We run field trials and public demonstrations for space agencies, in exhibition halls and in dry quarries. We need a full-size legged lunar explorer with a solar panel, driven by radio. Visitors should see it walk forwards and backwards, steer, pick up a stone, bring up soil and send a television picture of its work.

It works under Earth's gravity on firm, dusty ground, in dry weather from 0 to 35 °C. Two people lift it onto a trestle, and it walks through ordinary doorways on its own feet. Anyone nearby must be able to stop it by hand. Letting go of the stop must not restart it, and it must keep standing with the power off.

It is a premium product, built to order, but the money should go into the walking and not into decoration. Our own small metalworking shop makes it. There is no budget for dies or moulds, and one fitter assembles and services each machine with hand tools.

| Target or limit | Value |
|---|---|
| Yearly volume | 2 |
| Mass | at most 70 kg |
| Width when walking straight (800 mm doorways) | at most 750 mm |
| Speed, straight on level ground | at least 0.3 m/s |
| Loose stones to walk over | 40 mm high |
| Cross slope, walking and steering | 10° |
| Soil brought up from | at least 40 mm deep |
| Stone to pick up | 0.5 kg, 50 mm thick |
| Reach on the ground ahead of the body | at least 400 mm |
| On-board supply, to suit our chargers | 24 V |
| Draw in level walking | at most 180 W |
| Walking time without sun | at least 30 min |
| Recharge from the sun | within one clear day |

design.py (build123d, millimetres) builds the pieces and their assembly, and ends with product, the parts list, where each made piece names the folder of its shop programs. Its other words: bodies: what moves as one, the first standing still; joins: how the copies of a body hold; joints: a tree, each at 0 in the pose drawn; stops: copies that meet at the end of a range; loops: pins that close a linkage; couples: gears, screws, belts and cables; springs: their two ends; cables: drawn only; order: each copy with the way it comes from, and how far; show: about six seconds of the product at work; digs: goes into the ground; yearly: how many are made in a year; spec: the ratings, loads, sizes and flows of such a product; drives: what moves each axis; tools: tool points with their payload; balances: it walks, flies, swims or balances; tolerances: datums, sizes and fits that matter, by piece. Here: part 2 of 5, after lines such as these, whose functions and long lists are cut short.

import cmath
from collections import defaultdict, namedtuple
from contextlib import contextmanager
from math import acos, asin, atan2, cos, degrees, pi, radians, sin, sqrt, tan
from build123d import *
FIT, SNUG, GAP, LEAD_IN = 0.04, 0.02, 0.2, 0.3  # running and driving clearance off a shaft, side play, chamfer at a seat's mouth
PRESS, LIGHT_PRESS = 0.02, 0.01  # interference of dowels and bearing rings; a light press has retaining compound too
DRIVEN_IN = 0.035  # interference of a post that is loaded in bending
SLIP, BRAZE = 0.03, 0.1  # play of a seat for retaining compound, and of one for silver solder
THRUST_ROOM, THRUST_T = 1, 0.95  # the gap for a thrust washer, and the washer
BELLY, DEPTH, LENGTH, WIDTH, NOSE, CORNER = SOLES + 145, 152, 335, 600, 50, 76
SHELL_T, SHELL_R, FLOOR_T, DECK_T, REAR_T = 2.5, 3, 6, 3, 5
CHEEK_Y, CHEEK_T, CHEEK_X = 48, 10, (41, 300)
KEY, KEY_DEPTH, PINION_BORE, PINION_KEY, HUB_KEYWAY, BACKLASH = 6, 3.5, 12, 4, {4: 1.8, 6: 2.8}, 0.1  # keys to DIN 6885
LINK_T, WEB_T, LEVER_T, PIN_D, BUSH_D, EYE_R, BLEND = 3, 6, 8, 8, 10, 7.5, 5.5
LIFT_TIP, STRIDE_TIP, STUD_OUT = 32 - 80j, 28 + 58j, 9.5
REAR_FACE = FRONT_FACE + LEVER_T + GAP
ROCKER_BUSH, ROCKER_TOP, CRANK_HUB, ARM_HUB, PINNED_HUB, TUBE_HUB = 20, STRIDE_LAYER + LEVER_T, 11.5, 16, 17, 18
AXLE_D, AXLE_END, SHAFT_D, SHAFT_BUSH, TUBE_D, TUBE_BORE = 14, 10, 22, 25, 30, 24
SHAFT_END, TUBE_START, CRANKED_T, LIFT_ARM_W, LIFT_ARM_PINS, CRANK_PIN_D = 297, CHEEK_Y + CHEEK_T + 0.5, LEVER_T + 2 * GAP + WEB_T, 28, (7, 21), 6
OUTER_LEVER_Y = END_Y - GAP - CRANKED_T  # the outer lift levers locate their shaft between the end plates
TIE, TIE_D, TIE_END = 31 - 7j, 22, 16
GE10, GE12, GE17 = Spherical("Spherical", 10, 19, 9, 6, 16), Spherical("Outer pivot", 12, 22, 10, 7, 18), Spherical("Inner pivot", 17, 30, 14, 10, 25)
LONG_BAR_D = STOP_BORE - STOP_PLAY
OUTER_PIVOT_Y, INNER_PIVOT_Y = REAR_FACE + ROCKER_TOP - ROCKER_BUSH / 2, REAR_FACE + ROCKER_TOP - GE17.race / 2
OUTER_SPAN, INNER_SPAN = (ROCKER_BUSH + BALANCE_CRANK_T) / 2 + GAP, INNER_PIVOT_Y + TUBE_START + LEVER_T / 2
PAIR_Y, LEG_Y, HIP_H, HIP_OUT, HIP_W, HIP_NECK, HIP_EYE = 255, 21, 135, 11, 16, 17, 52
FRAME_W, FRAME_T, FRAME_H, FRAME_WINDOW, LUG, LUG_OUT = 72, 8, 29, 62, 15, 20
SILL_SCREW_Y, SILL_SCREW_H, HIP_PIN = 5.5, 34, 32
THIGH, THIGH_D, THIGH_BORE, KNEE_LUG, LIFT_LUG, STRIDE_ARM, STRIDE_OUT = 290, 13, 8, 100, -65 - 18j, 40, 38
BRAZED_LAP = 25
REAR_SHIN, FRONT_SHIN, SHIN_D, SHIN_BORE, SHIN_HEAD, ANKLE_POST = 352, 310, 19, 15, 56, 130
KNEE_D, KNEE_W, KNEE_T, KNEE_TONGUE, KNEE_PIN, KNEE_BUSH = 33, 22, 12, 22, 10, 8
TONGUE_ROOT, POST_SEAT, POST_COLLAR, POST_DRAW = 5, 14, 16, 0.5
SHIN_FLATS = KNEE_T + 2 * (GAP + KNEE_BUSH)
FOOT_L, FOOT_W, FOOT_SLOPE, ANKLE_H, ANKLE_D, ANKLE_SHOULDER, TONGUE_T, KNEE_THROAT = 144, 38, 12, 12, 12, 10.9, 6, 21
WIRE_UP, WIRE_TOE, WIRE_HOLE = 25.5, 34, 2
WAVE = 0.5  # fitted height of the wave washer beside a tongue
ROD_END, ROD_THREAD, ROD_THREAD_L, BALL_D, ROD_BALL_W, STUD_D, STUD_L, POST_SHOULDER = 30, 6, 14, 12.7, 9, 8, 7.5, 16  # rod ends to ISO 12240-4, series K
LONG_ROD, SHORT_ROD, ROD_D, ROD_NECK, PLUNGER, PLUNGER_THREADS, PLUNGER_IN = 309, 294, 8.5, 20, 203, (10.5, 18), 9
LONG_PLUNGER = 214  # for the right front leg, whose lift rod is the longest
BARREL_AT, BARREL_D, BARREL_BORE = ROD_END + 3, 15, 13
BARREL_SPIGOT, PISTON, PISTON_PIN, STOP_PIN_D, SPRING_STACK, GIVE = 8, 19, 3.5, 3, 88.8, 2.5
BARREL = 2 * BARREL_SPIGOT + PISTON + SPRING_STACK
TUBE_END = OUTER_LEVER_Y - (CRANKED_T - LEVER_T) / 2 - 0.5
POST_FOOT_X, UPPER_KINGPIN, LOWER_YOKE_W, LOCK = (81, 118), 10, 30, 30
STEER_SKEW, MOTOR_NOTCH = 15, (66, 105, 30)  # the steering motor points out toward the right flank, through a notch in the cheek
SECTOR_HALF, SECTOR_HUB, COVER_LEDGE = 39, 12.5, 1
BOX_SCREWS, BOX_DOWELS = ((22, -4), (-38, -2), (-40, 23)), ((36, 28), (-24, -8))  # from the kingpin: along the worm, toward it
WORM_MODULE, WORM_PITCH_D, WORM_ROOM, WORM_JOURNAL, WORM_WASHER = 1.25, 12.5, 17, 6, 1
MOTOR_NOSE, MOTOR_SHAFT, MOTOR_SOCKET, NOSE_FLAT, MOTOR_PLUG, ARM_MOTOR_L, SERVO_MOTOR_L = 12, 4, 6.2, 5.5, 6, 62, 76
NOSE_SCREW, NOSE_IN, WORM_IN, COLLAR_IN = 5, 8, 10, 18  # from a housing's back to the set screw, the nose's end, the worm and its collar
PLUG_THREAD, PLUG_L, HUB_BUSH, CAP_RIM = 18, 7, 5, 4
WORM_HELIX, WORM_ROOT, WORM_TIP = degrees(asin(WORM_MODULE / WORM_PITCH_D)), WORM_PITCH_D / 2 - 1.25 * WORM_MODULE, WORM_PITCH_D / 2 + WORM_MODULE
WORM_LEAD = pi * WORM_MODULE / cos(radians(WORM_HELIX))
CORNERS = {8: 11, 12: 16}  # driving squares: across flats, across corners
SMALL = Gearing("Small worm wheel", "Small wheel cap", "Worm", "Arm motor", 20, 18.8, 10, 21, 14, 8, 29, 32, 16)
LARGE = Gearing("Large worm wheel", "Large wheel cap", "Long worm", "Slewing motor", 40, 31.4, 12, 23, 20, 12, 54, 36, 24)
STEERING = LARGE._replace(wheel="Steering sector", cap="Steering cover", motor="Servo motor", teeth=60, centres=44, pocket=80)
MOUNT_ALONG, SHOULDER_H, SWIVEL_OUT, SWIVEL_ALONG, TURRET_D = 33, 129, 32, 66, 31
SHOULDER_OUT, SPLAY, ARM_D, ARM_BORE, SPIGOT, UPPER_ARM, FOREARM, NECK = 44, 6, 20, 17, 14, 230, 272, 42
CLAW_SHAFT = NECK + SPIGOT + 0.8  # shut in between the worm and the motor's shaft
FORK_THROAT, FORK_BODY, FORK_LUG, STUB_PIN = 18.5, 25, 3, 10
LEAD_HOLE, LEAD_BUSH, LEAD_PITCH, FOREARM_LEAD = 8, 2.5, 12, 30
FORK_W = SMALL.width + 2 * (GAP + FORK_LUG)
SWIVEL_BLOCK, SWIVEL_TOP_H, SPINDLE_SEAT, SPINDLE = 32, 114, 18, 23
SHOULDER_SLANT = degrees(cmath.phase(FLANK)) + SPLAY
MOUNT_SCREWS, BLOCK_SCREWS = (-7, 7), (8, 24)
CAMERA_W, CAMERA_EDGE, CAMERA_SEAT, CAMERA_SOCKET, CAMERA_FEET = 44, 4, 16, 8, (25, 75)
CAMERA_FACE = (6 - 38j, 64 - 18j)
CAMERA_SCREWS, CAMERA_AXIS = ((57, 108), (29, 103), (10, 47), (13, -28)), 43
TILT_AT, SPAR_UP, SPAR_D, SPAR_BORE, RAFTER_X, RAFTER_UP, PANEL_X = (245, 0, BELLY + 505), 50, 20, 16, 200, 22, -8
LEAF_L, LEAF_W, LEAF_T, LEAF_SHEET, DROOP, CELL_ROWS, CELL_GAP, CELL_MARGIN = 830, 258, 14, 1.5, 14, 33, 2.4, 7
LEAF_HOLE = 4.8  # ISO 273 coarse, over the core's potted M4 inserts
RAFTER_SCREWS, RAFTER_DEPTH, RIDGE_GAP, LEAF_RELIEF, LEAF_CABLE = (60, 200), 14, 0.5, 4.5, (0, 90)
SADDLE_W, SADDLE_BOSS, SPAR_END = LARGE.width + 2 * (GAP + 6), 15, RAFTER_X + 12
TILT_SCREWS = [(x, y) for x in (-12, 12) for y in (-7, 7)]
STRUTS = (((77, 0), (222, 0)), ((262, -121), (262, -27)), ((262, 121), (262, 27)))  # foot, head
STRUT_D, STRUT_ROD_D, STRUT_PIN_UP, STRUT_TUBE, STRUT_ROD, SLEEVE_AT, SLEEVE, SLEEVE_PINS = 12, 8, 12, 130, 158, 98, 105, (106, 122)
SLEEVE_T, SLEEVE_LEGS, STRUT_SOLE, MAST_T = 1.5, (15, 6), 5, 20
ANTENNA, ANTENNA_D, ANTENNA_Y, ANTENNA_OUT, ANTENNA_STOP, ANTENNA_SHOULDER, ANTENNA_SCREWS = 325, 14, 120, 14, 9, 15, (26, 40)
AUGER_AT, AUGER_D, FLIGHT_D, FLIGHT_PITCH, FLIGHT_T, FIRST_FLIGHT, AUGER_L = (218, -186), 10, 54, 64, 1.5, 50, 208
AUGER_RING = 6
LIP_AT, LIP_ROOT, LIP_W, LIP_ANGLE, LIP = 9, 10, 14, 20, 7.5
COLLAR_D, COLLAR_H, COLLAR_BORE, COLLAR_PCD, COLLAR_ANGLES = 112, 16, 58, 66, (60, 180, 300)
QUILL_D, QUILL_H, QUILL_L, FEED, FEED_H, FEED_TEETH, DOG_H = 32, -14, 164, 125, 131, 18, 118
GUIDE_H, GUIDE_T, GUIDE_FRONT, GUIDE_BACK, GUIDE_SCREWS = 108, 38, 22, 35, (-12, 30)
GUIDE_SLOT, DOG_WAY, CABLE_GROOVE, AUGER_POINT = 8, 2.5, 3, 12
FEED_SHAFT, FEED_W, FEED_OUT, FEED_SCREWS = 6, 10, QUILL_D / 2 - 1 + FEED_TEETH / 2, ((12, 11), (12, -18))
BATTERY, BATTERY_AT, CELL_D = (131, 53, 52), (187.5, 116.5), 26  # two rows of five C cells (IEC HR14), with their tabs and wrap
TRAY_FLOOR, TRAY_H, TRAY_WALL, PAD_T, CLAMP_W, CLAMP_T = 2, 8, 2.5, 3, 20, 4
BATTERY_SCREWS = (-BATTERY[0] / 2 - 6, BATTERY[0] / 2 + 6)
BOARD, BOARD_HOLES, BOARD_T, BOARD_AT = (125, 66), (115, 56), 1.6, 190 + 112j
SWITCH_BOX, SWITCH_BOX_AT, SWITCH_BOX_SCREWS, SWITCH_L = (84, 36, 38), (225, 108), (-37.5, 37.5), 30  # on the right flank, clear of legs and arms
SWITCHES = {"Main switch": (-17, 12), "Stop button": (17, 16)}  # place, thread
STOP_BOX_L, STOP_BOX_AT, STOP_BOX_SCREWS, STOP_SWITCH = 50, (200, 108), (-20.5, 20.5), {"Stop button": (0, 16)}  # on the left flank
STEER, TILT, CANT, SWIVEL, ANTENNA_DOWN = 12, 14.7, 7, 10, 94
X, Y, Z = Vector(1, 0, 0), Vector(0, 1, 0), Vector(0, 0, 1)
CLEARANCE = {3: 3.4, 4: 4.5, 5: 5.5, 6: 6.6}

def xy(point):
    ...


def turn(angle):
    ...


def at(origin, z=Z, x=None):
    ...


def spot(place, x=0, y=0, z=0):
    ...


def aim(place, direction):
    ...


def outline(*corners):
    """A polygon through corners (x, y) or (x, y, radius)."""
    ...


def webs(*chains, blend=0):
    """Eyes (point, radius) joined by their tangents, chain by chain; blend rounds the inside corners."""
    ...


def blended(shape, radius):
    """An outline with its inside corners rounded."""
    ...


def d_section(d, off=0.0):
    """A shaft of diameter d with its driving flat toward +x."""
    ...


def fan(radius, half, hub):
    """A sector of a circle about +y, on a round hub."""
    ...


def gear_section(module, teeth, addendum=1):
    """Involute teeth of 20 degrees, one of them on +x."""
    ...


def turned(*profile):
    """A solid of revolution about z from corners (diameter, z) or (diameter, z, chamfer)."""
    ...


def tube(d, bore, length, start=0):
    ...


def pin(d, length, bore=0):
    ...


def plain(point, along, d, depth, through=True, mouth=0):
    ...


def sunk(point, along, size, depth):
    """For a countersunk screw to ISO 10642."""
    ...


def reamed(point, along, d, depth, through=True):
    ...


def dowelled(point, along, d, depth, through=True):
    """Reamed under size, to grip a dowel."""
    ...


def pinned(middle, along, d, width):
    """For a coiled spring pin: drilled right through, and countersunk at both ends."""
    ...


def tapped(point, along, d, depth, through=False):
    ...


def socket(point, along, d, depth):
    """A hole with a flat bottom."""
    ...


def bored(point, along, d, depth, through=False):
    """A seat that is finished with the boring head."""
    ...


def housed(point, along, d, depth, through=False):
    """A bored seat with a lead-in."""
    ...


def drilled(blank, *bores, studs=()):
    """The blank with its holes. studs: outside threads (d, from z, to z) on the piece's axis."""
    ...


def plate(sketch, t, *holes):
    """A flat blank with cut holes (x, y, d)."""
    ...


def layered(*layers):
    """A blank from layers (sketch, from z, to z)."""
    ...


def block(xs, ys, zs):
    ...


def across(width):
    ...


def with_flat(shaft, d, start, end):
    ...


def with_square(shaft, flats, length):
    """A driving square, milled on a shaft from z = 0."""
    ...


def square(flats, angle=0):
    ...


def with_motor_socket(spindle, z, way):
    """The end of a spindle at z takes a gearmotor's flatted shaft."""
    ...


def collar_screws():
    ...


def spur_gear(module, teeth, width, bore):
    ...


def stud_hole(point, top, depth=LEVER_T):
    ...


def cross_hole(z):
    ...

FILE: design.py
def cranked_lever(hub, *bores):
    """A lift lever along -y, cranked so that it passes beside the stride lever; its ball stud goes in at z = 0."""
    tip = -1j * abs(LIFT_TIP)
    blank = layered((webs([(0, hub - 0.5), (tip, EYE_R - 0.3)]), CRANKED_T - WEB_T, CRANKED_T), (webs([(0, hub)], [(tip, EYE_R)]), 0, CRANKED_T))
    return drilled(blank, stud_hole(tip, CRANKED_T, CRANKED_T), *bores)


def make_outer_lift_lever():
    return cranked_lever(PINNED_HUB, reamed((0, 0, CRANKED_T), -Z, SHAFT_D, CRANKED_T), *cross_hole(CRANKED_T / 2))


def make_inner_lift_lever():
    return cranked_lever(TUBE_HUB, housed((0, 0, CRANKED_T), -Z, TUBE_D + BRAZE, CRANKED_T, True))


def cross_shaft(start, end, *pins):
    """z is the body's -y; pins are (z, angle, d)."""
    with BuildPart() as part:
        with Locations((0, 0, start)):
            add(pin(SHAFT_D - FIT, end - start))
    return drilled(part.part, *[hole for z, angle, d in pins for hole in pinned(Z * z, Vector(*xy(turn(angle))), d, SHAFT_D)])


def make_lift_shaft():
    """It twists 0.6 degrees under the robot's weight, which is 5 mm at the foot."""
    hub, lean = OUTER_LEVER_Y + CRANKED_T / 2, degrees(cmath.phase(LIFT_TIP / 1j))
    return cross_shaft(-SHAFT_END, SHAFT_END, (-hub, lean, PIN_D), (hub, lean, PIN_D), *[(-REAR_FACE - z, 90, PIN_D) for z in LIFT_ARM_PINS])


def stride_shaft(side):
    ends = sorted((-side * SHAFT_END, -OUTER_PIVOT_Y - side * GAP))
    return cross_shaft(*ends, (-side * (OUTER_LEVER_Y + LEVER_T / 2), 0, PIN_D), (-OUTER_PIVOT_Y - side * OUTER_SPAN, 0, CRANK_PIN_D))


def make_right_stride_shaft():
    return stride_shaft(1)


def make_left_stride_shaft():
    return stride_shaft(-1)


def torque_tube(length):
    """The seats of its bushes are reamed after soldering."""
    return drilled(tube(TUBE_D, TUBE_BORE, length), *[reamed((0, 0, z), way, SHAFT_BUSH, ROCKER_BUSH, False) for z, way in ((0, Z), (length, -Z))])


def make_long_torque_tube():
    return torque_tube(TUBE_END - TUBE_START)


def make_short_torque_tube():
    return torque_tube(TUBE_END - TUBE_START - 2 * INNER_PIVOT_Y)


def balance_bar(pivot, span, collar):
    """Each of its three balls is pressed against a shoulder; the middle one slides on freely from -z."""
    stub, free, seat, half = GE10.bore + LIGHT_PRESS, pivot.bore - 0.1, pivot.bore + PRESS, pivot.width / 2
    end = lambda s, d: [(d, s * (span - GE10.width / 2)), (stub, s * (span - GE10.width / 2)), (stub, s * (span + GE10.width / 2), 0.5), (0, s * (span + GE10.width / 2))]
    return turned(*end(-1, free)[::-1], (free, -half - 1), (seat, -half), (seat, half), (collar, half), *end(1, collar))


def make_short_balance_bar():
    return balance_bar(GE12, OUTER_SPAN, GE12.bore + 2)


def make_long_balance_bar():
    """900 N at each end bend it with 170 MPa."""
    return balance_bar(GE17, INNER_SPAN, LONG_BAR_D)


def make_tie_bar():
    """The tie cranks are screwed against its shoulders."""
    body, stub, end = TIE_D - FIT, TIE_END - SNUG, TUBE_START + LEVER_T - 0.3
    half = lambda s: [(body, s * TUBE_START, LEAD_IN), (stub, s * TUBE_START), (stub, s * end, 0.5), (0, s * end)]
    return drilled(turned(*half(-1)[::-1], *half(1)), *[tapped((0, 0, s * end), Z * -s, 5, 15) for s in (1, -1)])


def make_bell_crank_axle():
    """Its shoulders hold it between the cheeks."""
    shoulder, end, body, stub = CHEEK_Y - GAP, CHEEK_Y + CHEEK_T, AXLE_D - FIT, AXLE_END - SNUG
    half = lambda s: [(body, s * shoulder, LEAD_IN), (stub, s * shoulder), (stub, s * end, 0.5), (0, s * end)]
    return turned(*half(-1)[::-1], *half(1))


# ---------------------------------------------------------------- legs
def make_hip_frame():
    """Carries a pair of thighs; the push rods pass through it. x across, y up, z outward."""
    top, sill, slot = HIP_H + LUG / 2, FRAME_H + 10, HIP_W + 2 * GAP
    with BuildPart() as part:
        extrude(outline((-FRAME_W / 2, FRAME_H, 5), (FRAME_W / 2, FRAME_H, 5), (FRAME_W / 2, top), (-FRAME_W / 2, top)), FRAME_T)
        add(block(across(FRAME_W), (top - LUG, top), (0, LUG_OUT)))
        with BuildSketch():
            with Locations((0, sill)):
                RectangleRounded(FRAME_WINDOW, top - LUG - sill, 5.5, align=(Align.CENTER, Align.MIN))
        extrude(amount=FRAME_T, mode=Mode.SUBTRACT)
        with Locations((LEG_Y, 0), (-LEG_Y, 0)):
            add(block(across(slot), (top - LUG - 6, top), (2.5, LUG_OUT)), mode=Mode.SUBTRACT)
    return drilled(
        part.part,
        *[plain((s * SILL_SCREW_Y, SILL_SCREW_H, FRAME_T), -Z, CLEARANCE[4], FRAME_T) for s in (1, -1)],
        plain((0, HIP_H, LUG_OUT), -Z, CLEARANCE[5], LUG_OUT),
        dowelled((FRAME_W / 2, HIP_H, HIP_OUT), -X, PIN_D, FRAME_W),
    )


def make_hip_eye():
    r = HIP_W / 2
    with BuildPart() as part:
        extrude(outline((-r, -r, r - 0.1), (HIP_NECK, -r), (HIP_NECK, r), (-r, r, r - 0.1)), r, both=True)
        with BuildSketch(Plane.YZ.offset(HIP_NECK)):
            Circle(r - 0.05)
        extrude(amount=HIP_EYE - HIP_NECK)
    return drilled(part.part, reamed((0, 0, r), -Z, BUSH_D, HIP_W), reamed((HIP_EYE, 0, 0), -X, THIGH_D + BRAZE, BRAZED_LAP, False))


def make_thigh_tube():
    return tube(THIGH_D, THIGH_BORE, THIGH - HIP_EYE - KNEE_LUG + 2 * BRAZED_LAP)


def make_knee_lug():
    """The thigh's outer end: a socket for the tube, a collar whose fork holds the lift rod in the leg's plane, and the knee's tongue."""
    r, (x, y) = HIP_W / 2, xy(LIFT_LUG)
    ear = (x - 8, -r, 3.2), (x - 6.5, y - 7, 6.5), (x + 6.5, y - 7, 6.5), (x + 14, -5, 3.2)
    collar = (x + 12, 5, 3.2), (x + 5, r + 4, 3), (x - 5, r + 4, 3), (x - 9, r, 3.2)
    eye, root = KNEE_PIN / 2 + 5, -KNEE_TONGUE - TONGUE_ROOT
    shape = outline((eye, -eye, eye - 0.1), (eye, eye, eye - 0.1), (-r, eye, 10), (-20, 5, 10), *collar, (-KNEE_LUG, r), (-KNEE_LUG, -r), *ear, (-20, -5, 10), (-r, -eye, 10))
    with BuildPart() as part:
        extrude(shape, r, both=True)
        for s in (1, -1):
            beside = outline((eye, s * KNEE_T / 2), (root, s * KNEE_T / 2, TONGUE_ROOT), (root, s * KNEE_T), (eye, s * KNEE_T))
            extrude(Plane.XZ * beside, eye, both=True, mode=Mode.SUBTRACT)
        add(block((-KNEE_LUG, -KNEE_TONGUE), (2 * y, -r), across(ROD_BALL_W + GAP)), mode=Mode.SUBTRACT)
    pins = dowelled((0, 0, KNEE_T / 2), -Z, KNEE_PIN, KNEE_T)._replace(mouth=KNEE_PIN + 2 * LEAD_IN), dowelled((x, y, r), -Z, ROD_THREAD, HIP_W)
    return drilled(part.part, *pins, reamed((-KNEE_LUG, 0, 0), X, THIGH_D + BRAZE, BRAZED_LAP, False))


def make_shin_head():
    """The knee's fork; the knee pin lies along y at the origin."""
    with BuildPart() as part:
        knuckle, spigot, end = ((KNEE_D, 11, 3), (KNEE_D, -STRIDE_ARM - 8)), SHIN_BORE - BRAZE, -SHIN_HEAD - BRAZED_LAP
        add(turned((0, 11), *knuckle, (SHIN_D, -SHIN_HEAD), (spigot, -SHIN_HEAD), (spigot, end, 0.5), (0, end)))
        add(block(across(KNEE_W), across(SHIN_FLATS), (end, 20)), mode=Mode.INTERSECT)
        add(block(across(KNEE_D + 2), across(KNEE_T + 2 * GAP), (-KNEE_THROAT, 20)), mode=Mode.SUBTRACT)
    return drilled(part.part, *[reamed((0, SHIN_FLATS / 2, z), -Y, d, SHIN_FLATS) for z, d in ((0, KNEE_PIN + 2), (-STRIDE_ARM, POST_SEAT))])


def make_knee_pin():
    """Pressed into the tongue. The stride rod cocks a front knee with up to 57 N m: 46 MPa in the nearer bush."""
    return clevis_pin(KNEE_PIN, SHIN_FLATS + GAP, KNEE_PIN)


def make_rear_shin_tube():
    return tube(SHIN_D, SHIN_BORE, REAR_SHIN - SHIN_HEAD - ANKLE_POST)


def make_front_shin_tube():
    return tube(SHIN_D, SHIN_BORE, FRONT_SHIN - SHIN_HEAD - ANKLE_POST)


def with_tongue(rod, d, shoulder):
    """A flat, round-ended tongue about a pin along y at the origin."""
    with BuildPart() as part:
        add(rod)
        for s in (1, -1):
            add(block(across(2 * d), sorted((s * TONGUE_T / 2, s * d)), (-d, shoulder)), mode=Mode.SUBTRACT)
        with BuildSketch(Plane.XZ):
            Rectangle(2 * d, d, align=(Align.CENTER, Align.MAX))
            Circle(d / 2 + 0.05, mode=Mode.SUBTRACT)
        extrude(amount=d, both=True, mode=Mode.SUBTRACT)
    return drilled(part.part, reamed((0, TONGUE_T / 2, 0), -Y, 6.1, TONGUE_T))


def make_ankle_post():
    spigot, end = SHIN_BORE - BRAZE, ANKLE_POST + BRAZED_LAP
    taper = (ANKLE_D, 21), (16, 23), (16, 28), (13, 32), (SHIN_D, ANKLE_POST - 20), (SHIN_D, ANKLE_POST)
    post = with_tongue(turned((0, -7), (ANKLE_D, -7), *taper, (spigot, ANKLE_POST), (spigot, end, 0.5), (0, end)), ANKLE_D, ANKLE_SHOULDER)
    return drilled(post.blank, *post.bores, plain((-8, 0, WIRE_UP), X, WIRE_HOLE, 16))


def make_stride_post():
    """Stands the stride rod off the shin, so that it clears the lift rod in a turn too.
    The shoulder screw is let into it and stays off the socket's floor, so that its head clamps the rod's ball."""
    seat, foot, length, let_in = POST_SEAT + DRIVEN_IN, 0.4 - SHIN_FLATS, STRIDE_OUT - (SHIN_FLATS + ROD_BALL_W) / 2, POST_SHOULDER - ROD_BALL_W
    blank = turned((0, foot), (seat, foot, 0.5), (seat, 0), (POST_COLLAR, 0), (POST_COLLAR, 2), (9, length), (0, length))
    return drilled(blank, socket((0, 0, length), -Z, ROD_THREAD, let_in + POST_DRAW), tapped((0, 0, length), -Z, 5, let_in + 11))


def make_foot():
    """A ridged plate with a split heel; the toe is toward -x and the ankle pin at the origin."""
    ridge = 6.5 / cos(radians(FOOT_SLOPE))
    edge = ridge - FOOT_L / 2 * tan(radians(FOOT_SLOPE))
    with BuildPart() as part:
        extrude(Plane.XZ * outline((-FOOT_L / 2, -ANKLE_H), (FOOT_L / 2, -ANKLE_H), (FOOT_L / 2, edge), (0, ridge, 6.5), (-FOOT_L / 2, edge)), FOOT_W / 2, both=True)
        with BuildSketch():
            with Locations((FOOT_L / 2 - 18, -WAVE / 2)):
                SlotOverall(FOOT_L, TONGUE_T + WAVE + 4 * FIT)
        extrude(amount=ANKLE_H, both=True, mode=Mode.SUBTRACT)
    return drilled(part.part, dowelled((0, FOOT_W / 2, 0), -Y, 6, FOOT_W), plain((-WIRE_TOE, 0, -ANKLE_H), Z, WIRE_HOLE, ANKLE_H))


def clevis_pin(d, grip, body):
    """Headed, with a groove for the DIN 6799 clip of a shaft d; z = 0 under the head."""
    tip, groove, clip = d - 0.1, CLIPS[d][0], CLIPS[d][2] + 0.05
    start, end = grip + GAP, grip + 0.3 * d
    return turned((0, -1.5), (body + 3, -1.5, 0.4), (body + 3, 0), (body, 0), (body, start), (groove, start), (groove, start + clip), (tip, start + clip), (tip, end, 0.4), (0, end))


def stride_rod(length):
    """It buckles at 4.3 kN."""
    d = ROD_THREAD
    blank = turned((0, 0), (d, 0, 0.5), (d, ROD_NECK), (ROD_D, ROD_NECK + 1), (ROD_D, length - ROD_NECK - 1), (d, length - ROD_NECK), (d, length, 0.5), (0, length))
    return drilled(blank, studs=[(d, 0, ROD_NECK - 2), (d, length, length - ROD_NECK + 2)])


def make_long_stride_rod():
    return stride_rod(LONG_ROD)


def make_short_stride_rod():
    return stride_rod(SHORT_ROD)


def plunger(length):
    """Hardened where it guides the disc springs."""
    return drilled(pin(ROD_THREAD, length), studs=[(ROD_THREAD, 0, PLUNGER_THREADS[0]), (ROD_THREAD, length, length - PLUNGER_THREADS[1])])


def make_plunger():
    return plunger(PLUNGER)


def make_long_plunger():
    return plunger(LONG_PLUNGER)


def make_spring_barrel():
    """The lift rod's spring cartridge. The piston rests on the plug, and the slot stops it before the springs are flat."""
    with BuildPart() as part:
        add(tube(BARREL_D, BARREL_BORE, BARREL))
        with BuildSketch(Plane((0, 0, BARREL_SPIGOT + PISTON_PIN + GIVE + STOP_PIN_D / 2), x_dir=Z, z_dir=X)):
            SlotOverall(GIVE + STOP_PIN_D + 0.5, STOP_PIN_D + GAP, align=(Align.MAX, Align.CENTER))
        extrude(amount=BARREL_D, both=True, mode=Mode.SUBTRACT)
    return part.part


def crimp_spigot(way):
    """The profile of a spigot from z = 0, with the groove into which the barrel is rolled."""
    groove = BARREL_BORE - 1.2
    return [(BARREL_BORE, 0), (BARREL_BORE, 3 * way), (groove, 3 * way), (groove, 5.5 * way), (BARREL_BORE, 5.5 * way), (BARREL_BORE, BARREL_SPIGOT * way, 0.3)]


def make_barrel_plug():
    """The rod end is tightened against its flange, which preloads the stud."""
    flange = ROD_END - BARREL_AT
    relief, end = flange - 1.6, flange - 12
    stud = (0, end), (ROD_THREAD, end, 0.5), (ROD_THREAD, relief), (4.7, relief), (4.7, flange)
    return drilled(turned(*stud, (BARREL_D, flange, 2), (BARREL_D, 0), *crimp_spigot(1), (0, BARREL_SPIGOT)), studs=[(ROD_THREAD, end, relief)])


def make_barrel_gland():
    bore = ROD_THREAD + GAP
    return turned((bore, -BARREL_SPIGOT), *crimp_spigot(-1)[::-1], (BARREL_D, 0), (BARREL_D, 1), (8, 5), (bore, 5))


def make_piston():
    d = BARREL_BORE - GAP
    return drilled(pin(d, PISTON), tapped((0, 0, PISTON), -Z, ROD_THREAD, PLUNGER_IN + 0.5), dowelled((d / 2, 0, PISTON_PIN), -X, STOP_PIN_D, d))


# ---------------------------------------------------------------- worm drives
def worm_gap(r):
    """Half the width of the worm's groove at radius r."""
    return WORM_LEAD / 4 + BACKLASH / 2 + (r - WORM_PITCH_D / 2) * tan(radians(20))


def worm(size):
    """One start, right-handed."""
    root, tip = WORM_ROOT, WORM_TIP + 0.2
    section = Plane.XZ * outline((root, -worm_gap(root)), (tip, -worm_gap(tip)), (tip, worm_gap(tip)), (root, worm_gap(root)))
    groove = sweep(section, Helix(WORM_LEAD, WORM_LEAD, WORM_PITCH_D / 2), is_frenet=True)
    first, last = [round(z / WORM_LEAD) for z in worm_thread(size)]
    with BuildPart() as part:
        add(worm_blank(size))
        for k in range(first - 1, last + 1):
            add(Pos(0, 0, k * WORM_LEAD) * groove, mode=Mode.SUBTRACT, clean=False)
    return part.part


def make_worm():
    return worm(SMALL)


def make_long_worm():
    return worm(LARGE)


def worm_thread(size):
    return COLLAR_IN + 6 - size.back, size.front - PLUG_L


def worm_journals(size):
    """Diameter, from, to."""
    return (PIN_D - FIT, WORM_IN - size.back, COLLAR_IN - size.back), (WORM_JOURNAL - FIT, size.front - PLUG_L, size.front - 1)


def worm_blank(size, stock=0):
    """The chamfers blunt the thread's run-outs. stock: what is ground off the journals."""
    (hub, back, shoulder), (journal, _, front) = [(d + stock, start, end) for d, start, end in worm_journals(size)]
    (start, end), tip, neck, run_out, lead = worm_thread(size), 2 * WORM_TIP, 8.8, 2.9, 0.4 + stock / 2
    collar = (hub, shoulder), (tip, shoulder), (tip, shoulder + 1.5), (neck, shoulder + 1.5)
    blank = turned((0, back), (hub, back, lead), *collar, (neck, start), (tip, start, run_out), (tip, end, run_out), (journal, end), (journal, front, lead), (0, front))
    return with_motor_socket(blank, back, 1)


def worm_wheel(size, within=None, skew=0):
    """It runs on its own round hubs and drives a square shaft. Its outer half is throated, so that the teeth wrap the worm
    and bear along lines; the plain half lets it screw in past the worm. within: the outline of a sector."""
    # The hollow of the flanks isn't drawn
    module, half, hub = WORM_LEAD / pi, size.face / 2, size.face / 2 + HUB_BUSH + LEAD_IN
    twist = degrees(size.face * tan(radians(WORM_HELIX)) / (module * size.teeth / 2))
    section = Pos(0, 0, -half) * Rot(0, 0, -twist / 2) * gear_section(module, size.teeth, 1.25).face()
    with BuildPart() as part:
        add(Solid.extrude_linear_with_rotation(section, (0, 0, 0), Z * size.face, twist))
        with BuildSketch(Plane.XZ):
            Rectangle(size.centres, half, align=Align.MIN)
            with Locations((size.centres, 0)):
                Circle(WORM_TIP + 0.2, mode=Mode.SUBTRACT)
        revolve(axis=Axis.Z)
        with BuildSketch(Plane.XZ):
            with Locations((size.centres, -half)):
                SlotCenterToCenter(size.face, 2 * WORM_ROOT + 0.6, rotation=90)
        revolve(axis=Axis.Z, mode=Mode.SUBTRACT)
        if within:
            extrude(within, size.face, both=True, mode=Mode.INTERSECT)
        add(turned((0, -hub), (size.hub, -hub, LEAD_IN), (size.hub, hub, LEAD_IN), (0, hub)))
        extrude(square(size.square, skew), hub, both=True, mode=Mode.SUBTRACT)
    return part.part


def make_small_worm_wheel():
    """The peak of 10 N m on one tooth makes 200 MPa at its root."""
    return worm_wheel(SMALL)


def make_large_worm_wheel():
    """The peak of 22 N m on one tooth makes 150 MPa at its root."""
    return worm_wheel(LARGE)


def make_steering_sector():
    """Walking loads it with up to 13 N m, which makes 55 MPa at the root of one tooth; a blocked motor makes 170."""
    return worm_wheel(STEERING, Rot(0, 0, 180) * fan(STEERING.pocket / 2, SECTOR_HALF, SECTOR_HUB), -STEER_SKEW)


def hub_seat(size, way):
    """For the bush of a wheel's hub."""
    return reamed(way * size.width / 2, -way, size.hub + 2, (size.width - size.face) / 2)


def wheel_cap(size):
    """Closes the wheel's pocket and holds its second bush."""
    inner, outer, boss, seat = size.face / 2 + 0.1, size.width / 2, size.hub + 6, size.pocket + 0.06
    return drilled(turned((0, inner), (boss, inner), (boss, outer - CAP_RIM), (seat, outer - CAP_RIM, LEAD_IN), (seat, outer), (0, outer)), hub_seat(size, Z))


def make_small_wheel_cap():
    return wheel_cap(SMALL)


def make_large_wheel_cap():
    return wheel_cap(LARGE)


def make_thrust_plug():
    """Its four turns of thread bear the worm's thrust, 1.1 kN at the steering's peak torque."""
    top = PLUG_L - 0.1
    blank = turned((WORM_JOURNAL, 0), (13, 0), (PLUG_THREAD, 2.7), (PLUG_THREAD, top, 0.4), (WORM_JOURNAL, top))
    return drilled(blank, *[plain((x, 0, top), -Z, 2, 2.5, False) for x in across(11.5)], studs=[(PLUG_THREAD, 2, top)])


def wheel_pocket(size):
    return bored((0, size.width / 2, 0), -Y, size.pocket, (size.width + size.face) / 2 + 0.1)


def worm_housing(blank, size, *more):
    """Bores a housing: the wheel's axis is y, the worm lies along x above it and the motor behind.
    Inside an arm's tube there is room for only five turns of the motor's set screw."""
    a, half, screw = size.centres, size.width / 2, NOSE_SCREW - size.back
    return drilled(
        blank,
        *more,
        hub_seat(size, -Y),
        socket((size.front, 0, a), -X, WORM_ROOM, size.front + size.back - COLLAR_IN + 0.1 + WORM_WASHER),
        tapped((size.front, 0, a), -X, PLUG_THREAD, PLUG_L + 1.5),
        bored((-size.back, 0, a), X, MOTOR_NOSE, NOSE_IN + 1),
        reamed((NOSE_IN + 1 - size.back, 0, a), X, BUSH_D, 8)._replace(mouth=0),
        tapped((screw, 0, a + ARM_BORE / 2), -Z, 3, 3.5, True) if size is SMALL else tapped((screw, half, a), -Y, 5, half - 5, True),
    )


def make_arm_head():
    """The same head drives each shoulder and each elbow."""
    half, back, r = SMALL.width / 2, SPIGOT - SMALL.back, SMALL.front
    top = SMALL.centres + half
    with BuildPart() as part:
        extrude(Plane.XZ * outline((r, top, 1), (back, top), (back, SMALL.centres - half), (-r, 4, 6), (-r, -r, r - 1), (r, -r, r - 0.1)), half, both=True)
        with BuildSketch(Plane((back, 0, SMALL.centres), z_dir=-X)):
            Circle(ARM_BORE / 2 - 0.05)
        extrude(amount=SPIGOT)
    return worm_housing(part.part, SMALL, wheel_pocket(SMALL))


def make_worm_box():
    """Tilts the panel."""
    top, r = LARGE.centres + LARGE.width / 2, LARGE.pocket / 2 + 2.5
    with BuildPart() as part:
        extrude(Plane.XZ * outline((LARGE.front, top, 1), (-LARGE.back, top), (-LARGE.back, -r, 8), (r, -r, r - 0.1), (r, 12, 8), (LARGE.front, 20)), LARGE.width / 2, both=True)
    return worm_housing(part.part, LARGE, wheel_pocket(LARGE), *[tapped((-LARGE.back, y, z), X, 4, 7) for z, y in TILT_SCREWS])


def sector_room(ledge=0):
    """What the steering sector sweeps from lock to lock, with corners for the cutter."""
    corner = 3.2
    with BuildSketch() as sketch:
        add(blended(fan(STEERING.pocket / 2, SECTOR_HALF + LOCK + 4, SECTOR_HUB + 1), 8))
        offset(amount=-corner)
        offset(amount=corner + ledge)
    return sketch.sketch


def make_steering_box():
    """Holds the lower kingpin's bearings, and fills the nose; +y lies on the floor, to which it is dowelled and screwed."""
    half, back, mouth = STEERING.width / 2, STEERING.back, 33
    top = STEERING.centres + half
    with BuildPart() as part:
        shape = outline((27, -10, 4), (45, 19, 6), (41, 30, 4), (mouth, 38, 4), (mouth, top, 1), (-back, top), (-back, 29.5, 3.2), (-46, 29.5, 4), (-46, -6, 6), (-18, -22, 4))
        extrude(Plane.XZ * shape, half, both=True)
        extrude(Plane.XZ.offset(-half) * sector_room(), half + STEERING.face / 2 + 0.1, dir=-Y, mode=Mode.SUBTRACT)
        extrude(Plane.XZ.offset(-half) * sector_room(COVER_LEDGE), CAP_RIM, dir=-Y, mode=Mode.SUBTRACT)
    return worm_housing(
        part.part,
        STEERING,
        socket((38, 0, STEERING.centres), -X, PLUG_THREAD + 1, 38 - STEERING.front),
        *[tapped((x, half, z), -Y, 5, 12) for x, z in BOX_SCREWS],
        *[reamed((x, half, z), -Y, 5, 11, False) for x, z in BOX_DOWELS],
    )


def make_steering_cover():
    """Fits the rebate of the box, where the floor shuts it in, and holds the sector's second bush."""
    half = STEERING.width / 2
    with BuildPart() as part:
        extrude(Plane.XZ.offset(-half) * sector_room(COVER_LEDGE - SNUG), CAP_RIM, dir=-Y)
        with BuildSketch(Plane.XZ.offset(-half)):
            Circle(SECTOR_HUB + 0.5)
        extrude(amount=half - STEERING.face / 2 - 0.1)
    return drilled(part.part, hub_seat(STEERING, Y))


def square_shaft(size, grip):
    return with_square(clevis_pin(size.square, grip, CORNERS[size.square]), size.square, grip + GAP)


def make_joint_shaft():
    """10 N m press the edges of its square on the fork's lugs with 90 MPa."""
    return square_shaft(SMALL, FORK_W)


def make_tilt_shaft():
    """22 N m press the edges of its square on the saddle with 50 MPa."""
    return square_shaft(LARGE, SADDLE_W)


def make_kingpin():
    """Hangs by its head in the lower tongue, clear of the floor; z = 0 under the head."""
    d, length = CORNERS[STEERING.square], LEVER_T + THRUST_ROOM + STEERING.width - 1
    return with_square(turned((0, -1), (d + 2, -1, 0.4), (d + 2, 0), (d, 0), (d, length, 1), (0, length)), STEERING.square, length)


# ---------------------------------------------------------------- arms
def make_shoulder_stub():
    """Pinned in the shoulder; z = 0 is the shoulder's face."""
    d, reach = CORNERS[SMALL.square], SMALL.width + 8
    with BuildPart() as part:
        with Locations((0, 0, -18)):
            add(pin(d - FIT, 18 + reach))
    return drilled(with_square(part.part, SMALL.square, reach), reamed((0, d / 2, -STUB_PIN), -Y, 3, d)._replace(mouth=0))


def make_shoulder_cap():
    with BuildPart() as part:
        with BuildSketch(Plane.XZ):
            add(outline((0, 0), (18, 0), (18, 11, 9), (0, 11)))
        revolve(axis=Axis.Z)
    return drilled(part.part, socket((0, 0, 0), Z, CORNERS[SMALL.square], 8), tapped((18, 0, 4), -X, 3, 13, True))


def make_shoulder_housing():
    """The claw arm's pear-shaped shoulder, cut to the slant of the wall; z runs outward and x aft."""
    reach, slant = SHOULDER_OUT, radians(SHOULDER_SLANT)
    out = Vector(-sin(slant), 0, cos(slant))
    with BuildPart() as part:
        with BuildSketch(Plane.XZ):
            add(outline((0, 0), (18, 0), (18, -14, 60), (9.5, -reach - 13), (0, -reach - 13)))
        revolve(axis=Axis.Z)
        split(bisect_by=Plane((0, 0, -reach), z_dir=out))
    return drilled(part.part, socket((0, 0, 0), -Z, CORNERS[SMALL.square], 18), dowelled((0, 18, -STUB_PIN), -Y, 3, 36), *[tapped((0, y, -reach), out, 4, 7) for y in MOUNT_SCREWS])

def spindle_bores(z, way, radius):
    """Seats for two 6900 bearings and a gearmotor's nose, from the face at z."""
    return [
        bored((0, 0, z), Z * way, 22 + SLIP, SPINDLE_SEAT),
        reamed((0, 0, z + way * SPINDLE_SEAT), Z * way, MOTOR_NOSE, SWIVEL_BLOCK - SPINDLE_SEAT)._replace(mouth=17),
        tapped((radius, 0, z + way * (SWIVEL_BLOCK - 5)), -X, 5, radius - 5, True),
    ]


def make_swivel_block():
    """Carries the camera arm's turret."""
    with BuildPart() as part:
        extrude(outline((-SWIVEL_OUT, -7), (-16, -7, 7), (-7, -14, 7), (14, -14, 13.9), (14, 14, 13.9), (-7, 14, 7), (-16, 7, 7), (-SWIVEL_OUT, 7)), -SWIVEL_BLOCK)
    return drilled(part.part, *spindle_bores(0, -1, 14), *[tapped((-SWIVEL_OUT, 0, -h), X, 4, 8) for h in BLOCK_SCREWS])


def make_shoulder_turret():
    """z = 0 is the top of the swivel block; the shoulder's stub leaves toward -y."""
    axis, r, journal = SHOULDER_H - SWIVEL_TOP_H, TURRET_D / 2, (10 + LIGHT_PRESS) / 2
    with BuildPart() as part:
        with BuildSketch(Plane.XZ):
            add(outline((0, -SPINDLE), (4.5, -SPINDLE), (journal, 0.5 - SPINDLE), (journal, 0), (6.5, 0), (6.5, 1), (r, 1), (r, 31, 10), (0, 31)))
        revolve(axis=Axis.Z)
    spindle = with_motor_socket(part.part, -SPINDLE, 1)
    return drilled(spindle.blank, *spindle.bores, socket((0, -r, axis), Y, CORNERS[SMALL.square], 18), dowelled((r, STUB_PIN - r, axis), -X, 3, TURRET_D))


def arm_tube(length, screws, leads):
    """Each lead has a hole of its own, which its plug passes."""
    blank = tube(ARM_D, ARM_BORE, length)
    return drilled(blank, *[plain((ARM_D / 2, 0, z), -X, CLEARANCE[3], ARM_D) for z in screws], *[plain((0, ARM_D / 2, z), -Y, LEAD_HOLE, ARM_D / 2) for z in leads])


def make_upper_arm_tube():
    length, screw = UPPER_ARM - 2 * (SMALL.back - SPIGOT), SPIGOT - NOSE_SCREW
    return arm_tube(length, (screw, length - screw), [length / 2 + x for x in across(LEAD_PITCH)])


def make_forearm_tube():
    length = FOREARM - FORK_BODY
    return arm_tube(length, [length - 9], [FOREARM_LEAD])


def with_fork(blank):
    """Two lugs that straddle an arm head and are driven by its shaft."""
    with BuildPart() as part:
        add(blank)
        add(block((-30, FORK_THROAT), across(SMALL.width + 2 * GAP), (-40, 40)), mode=Mode.SUBTRACT)
        extrude(Plane.XZ * square(SMALL.square), FORK_W, both=True, mode=Mode.SUBTRACT)
    return part.part


def make_elbow_fork():
    r = ARM_D / 2
    with BuildPart() as part:
        extrude(Plane.XZ * outline((-r, -r, r - 0.1), (FORK_BODY, -r), (FORK_BODY, r), (-r, r, r - 0.1)), FORK_W / 2, both=True)
        with BuildSketch(Plane.YZ.offset(FORK_BODY)):
            Circle(ARM_BORE / 2 - 0.05)
        extrude(amount=SPIGOT)
    return with_fork(part.part)


def make_wrist():
    seat, neck = ARM_BORE - 0.1, MOTOR_NOSE - FIT
    blank = turned((8, -SPIGOT), (seat, -SPIGOT, 0.5), (seat, 0), (ARM_D, 0), (ARM_D, 1), (neck, 5), (neck, NECK + 8, 0.5), (8, NECK + 8))
    with BuildPart() as part:
        add(blank)
        add(block((NOSE_FLAT, ARM_D), across(ARM_D), (NECK + 1, NECK + 8)), mode=Mode.SUBTRACT)
    return drilled(part.part, bored((0, 0, -SPIGOT), Z, MOTOR_NOSE, 9), tapped((ARM_BORE / 2, 0, -9), -X, 3, 3.5, True))


def make_claw_shaft():
    """Takes the motor's drive through the wrist.."""
    stub, shoulder = MOTOR_SHAFT - SNUG, CLAW_SHAFT
    end = shoulder + MOTOR_SOCKET - GAP
    blank = turned((0, 0), (7.9, 0, 0.4), (7.9, shoulder), (stub, shoulder), (stub, end, 0.3), (0, end))
    return with_motor_socket(with_flat(blank, MOTOR_SHAFT, shoulder, end), 0, 1)


def make_lower_jaw():
    """The claw's fixed jaw, whose thin lip goes under a stone, and its gear housing; +z is down."""
    r, top = SMALL.front, SMALL.centres + ARM_BORE / 2
    scoop = (20, 31.5), (27, 39.5, 6), (43, 37.4), (43.3, 38.2), (28, 45, 10), (-4, 38)
    with BuildPart() as part:
        extrude(Plane.XZ * outline((r, 31.5, 3.2), *scoop, (-22, top, 6), (-SMALL.back, top), (-SMALL.back, 9, 2), (-9, -r, 15), (r, -r, r - 0.1)), SMALL.width / 2, both=True)
        extrude(Plane.XZ * outline(*scoop, (-4, 31.5, 4)), FORK_W / 2, both=True)
    return worm_housing(part.part, SMALL, wheel_pocket(SMALL))


def make_upper_jaw():
    with BuildPart() as part:
        shape = outline((-11, 9, 6), (-13, -9, 8), (22, -16, 5), (46, 10, 10), (48, 26, 8), (43.4, 37.2), (41.4, 37.5), (41, 17, 8), (28, 3, 6), (18, 11))
        extrude(Plane.XZ * shape, FORK_W / 2, both=True)
    return with_fork(part.part)


def camera_outline():
    (x0, y0), (x1, y1) = map(xy, CAMERA_FACE)
    return outline((x0, y0, 4.5), (x1, y1, 4.5), (67, 45, 200), (64, 117, 5), (22, 109, 5), (22, 60, 5.5), (1, 55, 5), (1, -15, 20))


def on_camera_face():
    """The window in the slanted front face of the camera case."""
    a, b = CAMERA_FACE
    along = (b - a) / abs(b - a)
    return at((*xy((a + b) / 2), 0), (*xy(along * -1j), 0), (*xy(along), 0))


def make_camera_case():
    """x runs along the forearm and the lens looks toward -y; the cover closes +z."""
    half = CAMERA_W / 2
    with BuildPart() as part:
        extrude(Plane.XY.offset(-half) * camera_outline(), CAMERA_W - 2)
        fillet(part.faces().sort_by(Axis.Z)[0].edges(), CAMERA_EDGE)
        room = outline((20, -29.5, 5.5), (61, -15.5, 5.5), (63, 45), (61, 102, 5.5), (26, 97, 5.5), (26, 48, 5.5), (14, 40, 5.5), (14, -18, 5.5))
        extrude(Plane.XY.offset(-CAMERA_SEAT) * room, CAMERA_W, mode=Mode.SUBTRACT)
    face = on_camera_face()
    return drilled(
        part.part,
        *[tapped((x, y, half - 2), -Z, 3, 8) for x, y in CAMERA_SCREWS],
        *[sunk((CAMERA_AXIS, y, -half), Z, 3, half - CAMERA_SEAT) for y in CAMERA_FEET],
        socket((1, 0, 0), X, ARM_D + 0.1, CAMERA_SOCKET),
        plain((1 + CAMERA_SOCKET, 0, 0), X, 12, 5),
        plain(spot(face, 10), aim(face, -Z), 24, 4),
    )


def make_camera_cover():
    return plate(camera_outline(), 2, *[(x, y, CLEARANCE[3]) for x, y in CAMERA_SCREWS])


def make_lens_hood():
    with BuildPart() as part:
        extrude(outline((-42, -22, 5), (27, -22, 5), (27, 22, 5), (-42, 22, 5)), 10)
        extrude(Plane.XY.offset(2) * outline((-40, -20, 4.5), (25, -20, 4.5), (25, 20, 4.5), (-40, 20, 4.5)), 8, mode=Mode.SUBTRACT)
        with Locations((10, 0)):
            Hole(12)
    return part.part


# ---------------------------------------------------------------- mast and solar panel
def make_strut_foot():
    with BuildPart() as part:
        extrude(Plane.XZ * outline((-8, 0), (8, 0), (8, STRUT_PIN_UP + 6, 6), (-8, STRUT_PIN_UP + 6, 6)), 10, both=True)
        add(block((-9, 9), across(STRUT_D + 2 * GAP), (STRUT_SOLE, 30)), mode=Mode.SUBTRACT)
    return drilled(part.part, dowelled((0, 10, STRUT_PIN_UP), -Y, 4, 20), tapped((0, 0, STRUT_SOLE), -Z, 4, STRUT_SOLE, True))


def make_strut_tube():
    blank = tube(STRUT_D, STRUT_ROD_D, STRUT_TUBE + 4.5, -4.5)
    return drilled(blank, reamed((0, STRUT_D / 2, 0), -Y, 4, STRUT_D)._replace(mouth=0), *[dowelled((0, STRUT_D / 2, z), -Y, 4, STRUT_D) for z in SLEEVE_PINS])


def make_strut_sleeve():
    """The channel at a strut's knee, pinned straight; it opens toward +x."""
    inner, t = STRUT_D / 2, SLEEVE_T
    outer, wide = inner + t, SLEEVE_LEGS[0]
    with BuildPart() as part:
        section = outline((wide, outer), (-outer, outer, 2 * t), (-outer, -outer, 2 * t), (wide, -outer), (wide, -inner), (-inner, -inner, t), (-inner, inner, t), (wide, inner))
        extrude(Plane.XY.offset(SLEEVE_AT) * section, SLEEVE)
        extrude(Plane.XZ * outline((-outer, SLEEVE_AT), *sleeve_edge(), (-outer, SLEEVE_AT + SLEEVE)), outer, both=True, mode=Mode.INTERSECT)
    return drilled(part.part, *[dowelled((0, outer, z), -Y, 4, 2 * outer) for z in SLEEVE_PINS])


def sleeve_edge():
    wide, narrow = SLEEVE_LEGS
    return (narrow, SLEEVE_AT), (wide, SLEEVE_AT + 16), (narrow, SLEEVE_AT + SLEEVE)


def make_strut_ferrule():
    return tube(STRUT_D, STRUT_ROD_D, 25)


def make_strut_rod():
    return tube(STRUT_ROD_D, 0, STRUT_ROD)


def strut_lines():
    """From each foot's pin to the bottom of its socket in the mast head."""
    return [(Vector(*foot, BELLY + DEPTH + STRUT_PIN_UP), Vector(*head, TILT_AT[2] - LARGE.back - 4)) for foot, head in STRUTS]


def mast_screws():
    """Where a set screw meets each strut's rod, and from which side."""
    return [(head + (foot - head).normalized() * 7, side) for (foot, head), side in zip(strut_lines(), (Y, X, X))]


def make_mast_head():
    """Its top is z = 0, under the tilt axis.."""
    origin = Vector(TILT_AT) - Z * LARGE.back
    with BuildPart() as part:
        with BuildSketch():
            add(outline((-40, -11, 4), (-18, -11, 6), (7, -41, 4), (28, -41, 4), (28, -20, 6), (48, -12, 6), (48, 12, 6), (28, 20, 6), (28, 41, 4), (7, 41, 4), (-18, 11, 6), (-40, 11, 4)))
            with Locations((LARGE.centres, 0)):
                Circle(11.5, mode=Mode.SUBTRACT)
        extrude(amount=-MAST_T)
    ways = [(head - origin, (head - foot).normalized()) for foot, head in strut_lines()]
    return drilled(
        part.part,
        *[plain((x, y, 0), -Z, CLEARANCE[4], MAST_T) for x, y in TILT_SCREWS],
        *[plain(head - way * 21, way, STRUT_ROD_D + 0.1, 21 + FIT, False) for head, way in ways],
        *[tapped(point - origin + side * 11, -side, 4, 8, True) for point, side in mast_screws()],
    )


def make_tilt_saddle():
    """x is up and y the tilt axis."""
    inner, outer = LARGE.width / 2 + GAP, SADDLE_W / 2
    throat, top = SPAR_UP - SADDLE_BOSS, SPAR_UP + SADDLE_BOSS
    with BuildPart() as part:
        extrude(outline((-12, outer), (top, outer, 10), (top, -outer, 10), (-12, -outer), (-12, -inner), (throat, -inner, 4), (throat, inner, 4), (-12, inner)), 12, both=True)
        extrude(Plane.XZ * square(LARGE.square), outer, both=True, mode=Mode.SUBTRACT)
    return drilled(part.part, reamed((SPAR_UP, 0, 12), -Z, SPAR_D + 0.1, 24), dowelled((top, 0, 0), -X, 5, top - throat))


def make_ridge_spar():
    """Its cross holes set the roof's cant and keep the rafters in one plane."""
    ways = (-RAFTER_X, X), (RAFTER_X, X), (-PANEL_X, Vector(*xy(turn(-CANT))))
    return drilled(tube(SPAR_D, SPAR_BORE, 2 * SPAR_END, -SPAR_END), *[reamed(Z * z + up * SPAR_D / 2, -up, 5, SPAR_D)._replace(mouth=0) for z, up in ways])


def under_leaf(side, along, below=0):
    """A point of a rafter, measured down the slope from the ridge."""
    point = 1j * RAFTER_UP + complex(along, -below) * turn(-DROOP)
    return side * point.real, point.imag


def make_rafter():
    wing = lambda s: [(*under_leaf(s, 220), 2), (*under_leaf(s, 220, RAFTER_DEPTH), 4), (*under_leaf(s, 44, RAFTER_DEPTH), 10), (s * 13, -17, 8)]
    blank = plate(outline((0, RAFTER_UP), *wing(1), *wing(-1)[::-1]), CHEEK_T)
    screws = [plain((*under_leaf(s, RIDGE_GAP + along), CHEEK_T / 2), (-s * sin(radians(DROOP)), -cos(radians(DROOP)), 0), CLEARANCE[4], RAFTER_DEPTH) for s in (1, -1) for along in RAFTER_SCREWS]
    return drilled(blank, reamed((0, 0, CHEEK_T), -Z, SPAR_D + 0.1, CHEEK_T), dowelled((0, -17, CHEEK_T / 2), Y, 5, 33, False), *screws)


def leaf_screws():
    """From the middle of a leaf, whose ridge edge is toward +y."""
    rafters = [(s * RAFTER_X, LEAF_W / 2 - along) for s in (1, -1) for along in RAFTER_SCREWS]
    return rafters + [(LEAF_L / 2 + ANTENNA_OUT - x, LEAF_W / 2 - ANTENNA_Y) for x in ANTENNA_SCREWS]


def make_leaf_tray():
    """The lower skin of a panel leaf, folded up all round as its rim."""
    t = LEAF_SHEET
    with BuildPart() as part:
        for plane, half, run in ((Plane.XZ, LEAF_L / 2, LEAF_W), (Plane.YZ, LEAF_W / 2, LEAF_L)):
            side = lambda s: [(s * half, 0, 2 * t), (s * half, LEAF_T), (s * (half - t), LEAF_T), (s * (half - t), t, t)]
            extrude(plane * outline(*side(1), *side(-1)[::-1]), run / 2 - LEAF_RELIEF, both=True)
        with Locations(*leaf_screws()):
            Hole(LEAF_HOLE / 2)
        with Locations(LEAF_CABLE):
            Hole(LEAD_HOLE / 2)
    return part.part


def make_leaf_skin():
    with BuildPart() as part:
        with BuildSketch():
            Rectangle(LEAF_L - 2 * LEAF_RELIEF, LEAF_W - 2 * LEAF_RELIEF)
            with Locations(LEAF_CABLE):
                Circle(LEAD_HOLE / 2, mode=Mode.SUBTRACT)
        extrude(amount=1)
    return part.part


def make_antenna_hinge():
    """Insulates the antenna; the floor of its slot stops it both ways."""
    with BuildPart() as part:
        extrude(Plane.XZ * outline((-47, -8), (8, -8, 7.9), (8, 8, 7.9), (-47, 8)), 10, both=True)
        add(block((-ANTENNA_STOP, 9), (-TONGUE_T / 2 - WAVE - 2 * FIT, TONGUE_T / 2 + 2 * FIT), (-9, 9)), mode=Mode.SUBTRACT)
    return drilled(part.part, reamed((0, 10, 0), -Y, 6, 20), *[plain((-x, 0, 8), -Z, CLEARANCE[4], 16) for x in ANTENNA_SCREWS])


def make_antenna():
    return with_tongue(tube(ANTENNA_D, 0, ANTENNA + 8, -8), ANTENNA_D, ANTENNA_SHOULDER)


# ---------------------------------------------------------------- auger
def make_auger_collar():
    blank = turned((COLLAR_BORE, 0), (72, 0), (72, 5 - COLLAR_H), (COLLAR_D, 3 - COLLAR_H), (COLLAR_D, -COLLAR_H, 0.5), (COLLAR_BORE, -COLLAR_H))
    return drilled(blank, *[tapped((x, y, 0), -Z, 3, 8) for x, y in collar_screws()])


def make_auger_shaft():
    """z = 0 is the lower end of the quill."""
    d = AUGER_D + LIGHT_PRESS
    return with_motor_socket(turned((0, SPINDLE), (d, SPINDLE, 0.5), (d, AUGER_POINT - AUGER_L), (1, -AUGER_L), (0, -AUGER_L)), SPINDLE, -1)


def make_auger_ring():
    """Passes the auger's thrust to the lower bearing.."""
    return tube(13, AUGER_D - PRESS, AUGER_RING)


def flight_blank(lip):
    """A split disc with two tabs of length lip."""
    with BuildSketch() as sketch:
        Circle(FLIGHT_D / 2)
        Circle(AUGER_D / 2 + 0.05, mode=Mode.SUBTRACT)
        with Locations((LIP_ROOT - 2, 0)):
            Rectangle(FLIGHT_D, 2 * LIP_AT + 3, align=(Align.MIN, Align.CENTER), mode=Mode.SUBTRACT)
        for s in (1, -1):
            add(outline((LIP_ROOT, s * (LIP_AT + 2)), (LIP_ROOT + LIP_W, s * (LIP_AT + 2)), (LIP_ROOT + LIP_W, s * (LIP_AT - lip)), (LIP_ROOT, s * (LIP_AT - lip))))
    return sketch.sketch


def make_auger_flight():
    """One lip is bent down to cut and the other up to shed the soil."""
    t = FLIGHT_T
    with BuildPart() as part:
        extrude(flight_blank(0), t)
        for s in (1, -1):
            root = Plane((LIP_ROOT + LIP_W / 2, s * LIP_AT, t / 2), x_dir=X, z_dir=Y * -s)
            axis = Axis((0, s * LIP_AT, t / 2 - s * 1.5 * t), X)
            section = Face.make_rect(LIP_W, t, root)
            revolve(section, axis, LIP_ANGLE)
            extrude(section.rotate(axis, LIP_ANGLE), LIP)
    return part.part


def rack_gaps():
    return [FEED_H - QUILL_H + k * pi for k in range(-round(FEED / pi) - 2, 3)]


def make_quill():
    """Houses the auger's motor. Rack toward +y, keyway toward -y, cable groove toward -x.."""
    r, flank = QUILL_D / 2, tan(radians(20))
    with BuildPart() as part:
        add(turned((0, 0), (QUILL_D - 0.08, 0, 0.5), (QUILL_D - 0.08, QUILL_L, 0.5), (0, QUILL_L)))
        low, high = pi / 4 + 0.05 - 1.25 * flank, pi / 4 + 0.05 + flank
        with BuildSketch(Plane.YZ):
            with Locations(*[(r, z) for z in rack_gaps()]):
                add(outline((0, -high), (0, high), (-2.25, low), (-2.25, -low)))
        extrude(amount=r, both=True, mode=Mode.SUBTRACT)
        for way, middle, length, width, depth in ((-Y, DOG_H - QUILL_H - FEED / 2, FEED + 4, 4.2, DOG_WAY), (-X, 75, 110, 4.2, CABLE_GROOVE)):
            with BuildSketch(Plane(way * r + Z * middle, x_dir=Z, z_dir=way)):
                SlotOverall(length, width)
            extrude(amount=-depth, mode=Mode.SUBTRACT)
    return drilled(part.part, *spindle_bores(0, 1, r), socket((0, 0, QUILL_L), -Z, 23, QUILL_L - SWIVEL_BLOCK), plain((-r, 0, 125), X, 8, 8))


def make_feed_pinion():
    return spur_gear(1, FEED_TEETH, FEED_W, d_section(FEED_SHAFT))


def make_bearing_spacer():
    return tube(13, AUGER_D + 0.1, 6)


def make_quill_cap():
    return turned((0, -6), (22.9, -6, 0.5), (22.9, 0), (QUILL_D - 0.2, 0), (QUILL_D - 0.2, 2, 0.3), (0, 2))


def make_quill_guide():
    with BuildPart() as part:
        add(block((-GUIDE_FRONT, GUIDE_BACK), (-22, 41), (0, GUIDE_T)))
        with BuildSketch(Plane.YZ.offset(-GUIDE_FRONT)):
            SlotOverall(2 * GUIDE_T - 10, 6.5, rotation=90)
        extrude(amount=GUIDE_SLOT, mode=Mode.SUBTRACT)
    up = FEED_H - GUIDE_H
    return drilled(
        part.part,
        bored((0, 0, GUIDE_T), -Z, QUILL_D, GUIDE_T, True),
        socket((-GUIDE_FRONT, FEED_OUT, up), X, 21, GUIDE_FRONT + 6),
        tapped((0, -22, DOG_H - GUIDE_H), Y, 4, 7, True),
        *[tapped((-GUIDE_FRONT, FEED_OUT + y, up + z), X, 3, 10) for y, z in FEED_SCREWS],
        *[tapped((GUIDE_BACK, y, GUIDE_T / 2), -X, 5, 10) for y in GUIDE_SCREWS],
    )


def make_auger_stand():
    top = GUIDE_H + GUIDE_T
    blank = plate(outline((-22, FLOOR_T), (40, FLOOR_T), (40, top, 4), (-22, top, 4)), LEVER_T, (10, 65, 36), *[(y, GUIDE_H + GUIDE_T / 2, 6) for y in GUIDE_SCREWS])
    return drilled(blank, *[tapped((y, FLOOR_T, LEVER_T / 2), Y, 5, 12) for y in GUIDE_SCREWS])


# ---------------------------------------------------------------- electrics
def make_battery_tray():
    """Locates a pack and insulates it from the floor."""
    length, width = BATTERY[0] + 0.6, BATTERY[1] + 0.6
    with BuildPart() as part:
        with BuildSketch(mode=Mode.PRIVATE) as lugged:
            RectangleRounded(length + 2 * TRAY_WALL, width + 2 * TRAY_WALL, CELL_D / 2 + TRAY_WALL)
            SlotCenterToCenter(2 * BATTERY_SCREWS[1], 10)
        extrude(blended(lugged.sketch, BLEND), TRAY_H, dir=Z)
        with BuildSketch(Plane.XY.offset(TRAY_FLOOR)):
            RectangleRounded(length, width, CELL_D / 2)
        extrude(amount=TRAY_H, mode=Mode.SUBTRACT)
    return drilled(part.part, *[plain((x, 0, TRAY_H), -Z, CLEARANCE[4], TRAY_H) for x in BATTERY_SCREWS])


def make_battery_clamp():
    with BuildPart() as part:
        with BuildSketch():
            RectangleRounded(2 * BATTERY_SCREWS[1] + 10, CLAMP_W, 4)
        extrude(amount=CLAMP_T)
    return drilled(part.part, *[tapped((x, 0, CLAMP_T), -Z, 4, CLAMP_T, True) for x in BATTERY_SCREWS])


def switch_box(length, switches, screws):
    """Open toward the flank, at z = 0."""
    _, width, depth = SWITCH_BOX
    with BuildPart() as part:
        with BuildSketch():
            RectangleRounded(length, width, 6)
        extrude(amount=depth)
        with BuildSketch():
            RectangleRounded(length - 18, width - 6, 6.5)
        extrude(amount=depth - 3, mode=Mode.SUBTRACT)
    return drilled(part.part, *[plain((x, 0, depth), -Z, d + GAP, 3) for x, d in switches.values()], *[tapped((x, 0, 0), Z, 4, 8) for x in screws])


def make_switch_box():
    return switch_box(SWITCH_BOX[0], SWITCHES, SWITCH_BOX_SCREWS)


def make_stop_box():
    """For the second stop button."""
    return switch_box(STOP_BOX_L, STOP_SWITCH, STOP_BOX_SCREWS)


def circuit_board():
    with BuildPart() as part:
        with BuildSketch():
            Rectangle(*BOARD)
            with GridLocations(*BOARD_HOLES, 2, 2):
                Circle(1.6, mode=Mode.SUBTRACT)
        extrude(amount=BOARD_T)
    return part.part


def make_power_board():
    return circuit_board()


def make_servo_board():
    return circuit_board()


def make_command_board():
    return circuit_board()


# ---------------------------------------------------------------- bought parts
CAP_HEADS, BUTTON_HEADS = {3: 5.5, 4: 7, 5: 8.5}, {3: 5.7, 4: 7.6, 5: 9.5}
CLIPS = {8: (6, 12, 0.7), 10: (7, 14, 0.9), 12: (9, 18.5, 1.1)}  # shaft: groove, outside, thickness


def with_hexagon(screw, top, flats, depth):
    with BuildPart() as part:
        add(screw)
        with BuildSketch(Plane.XY.offset(top)):
            RegularPolygon(flats / 2, 6, major_radius=False)
        extrude(amount=-depth, mode=Mode.SUBTRACT)
    return part.part


def cap_screw(d, length):
    return with_hexagon(turned((0, -length), (d, -length, 0.4), (d, 0), (CAP_HEADS[d], 0), (CAP_HEADS[d], d, 0.3), (0, d)), d, 0.8 * d, 0.55 * d)


def button_screw(d, length):
    head, high = BUTTON_HEADS[d], 0.55 * d
    return with_hexagon(turned((0, -length), (d, -length, 0.4), (d, 0), (head, 0), (head, 0.15 * high), (0.9 * head, 0.4 * high), (0.8 * d, high), (0, high)), high, 0.6 * d, 0.4 * d)
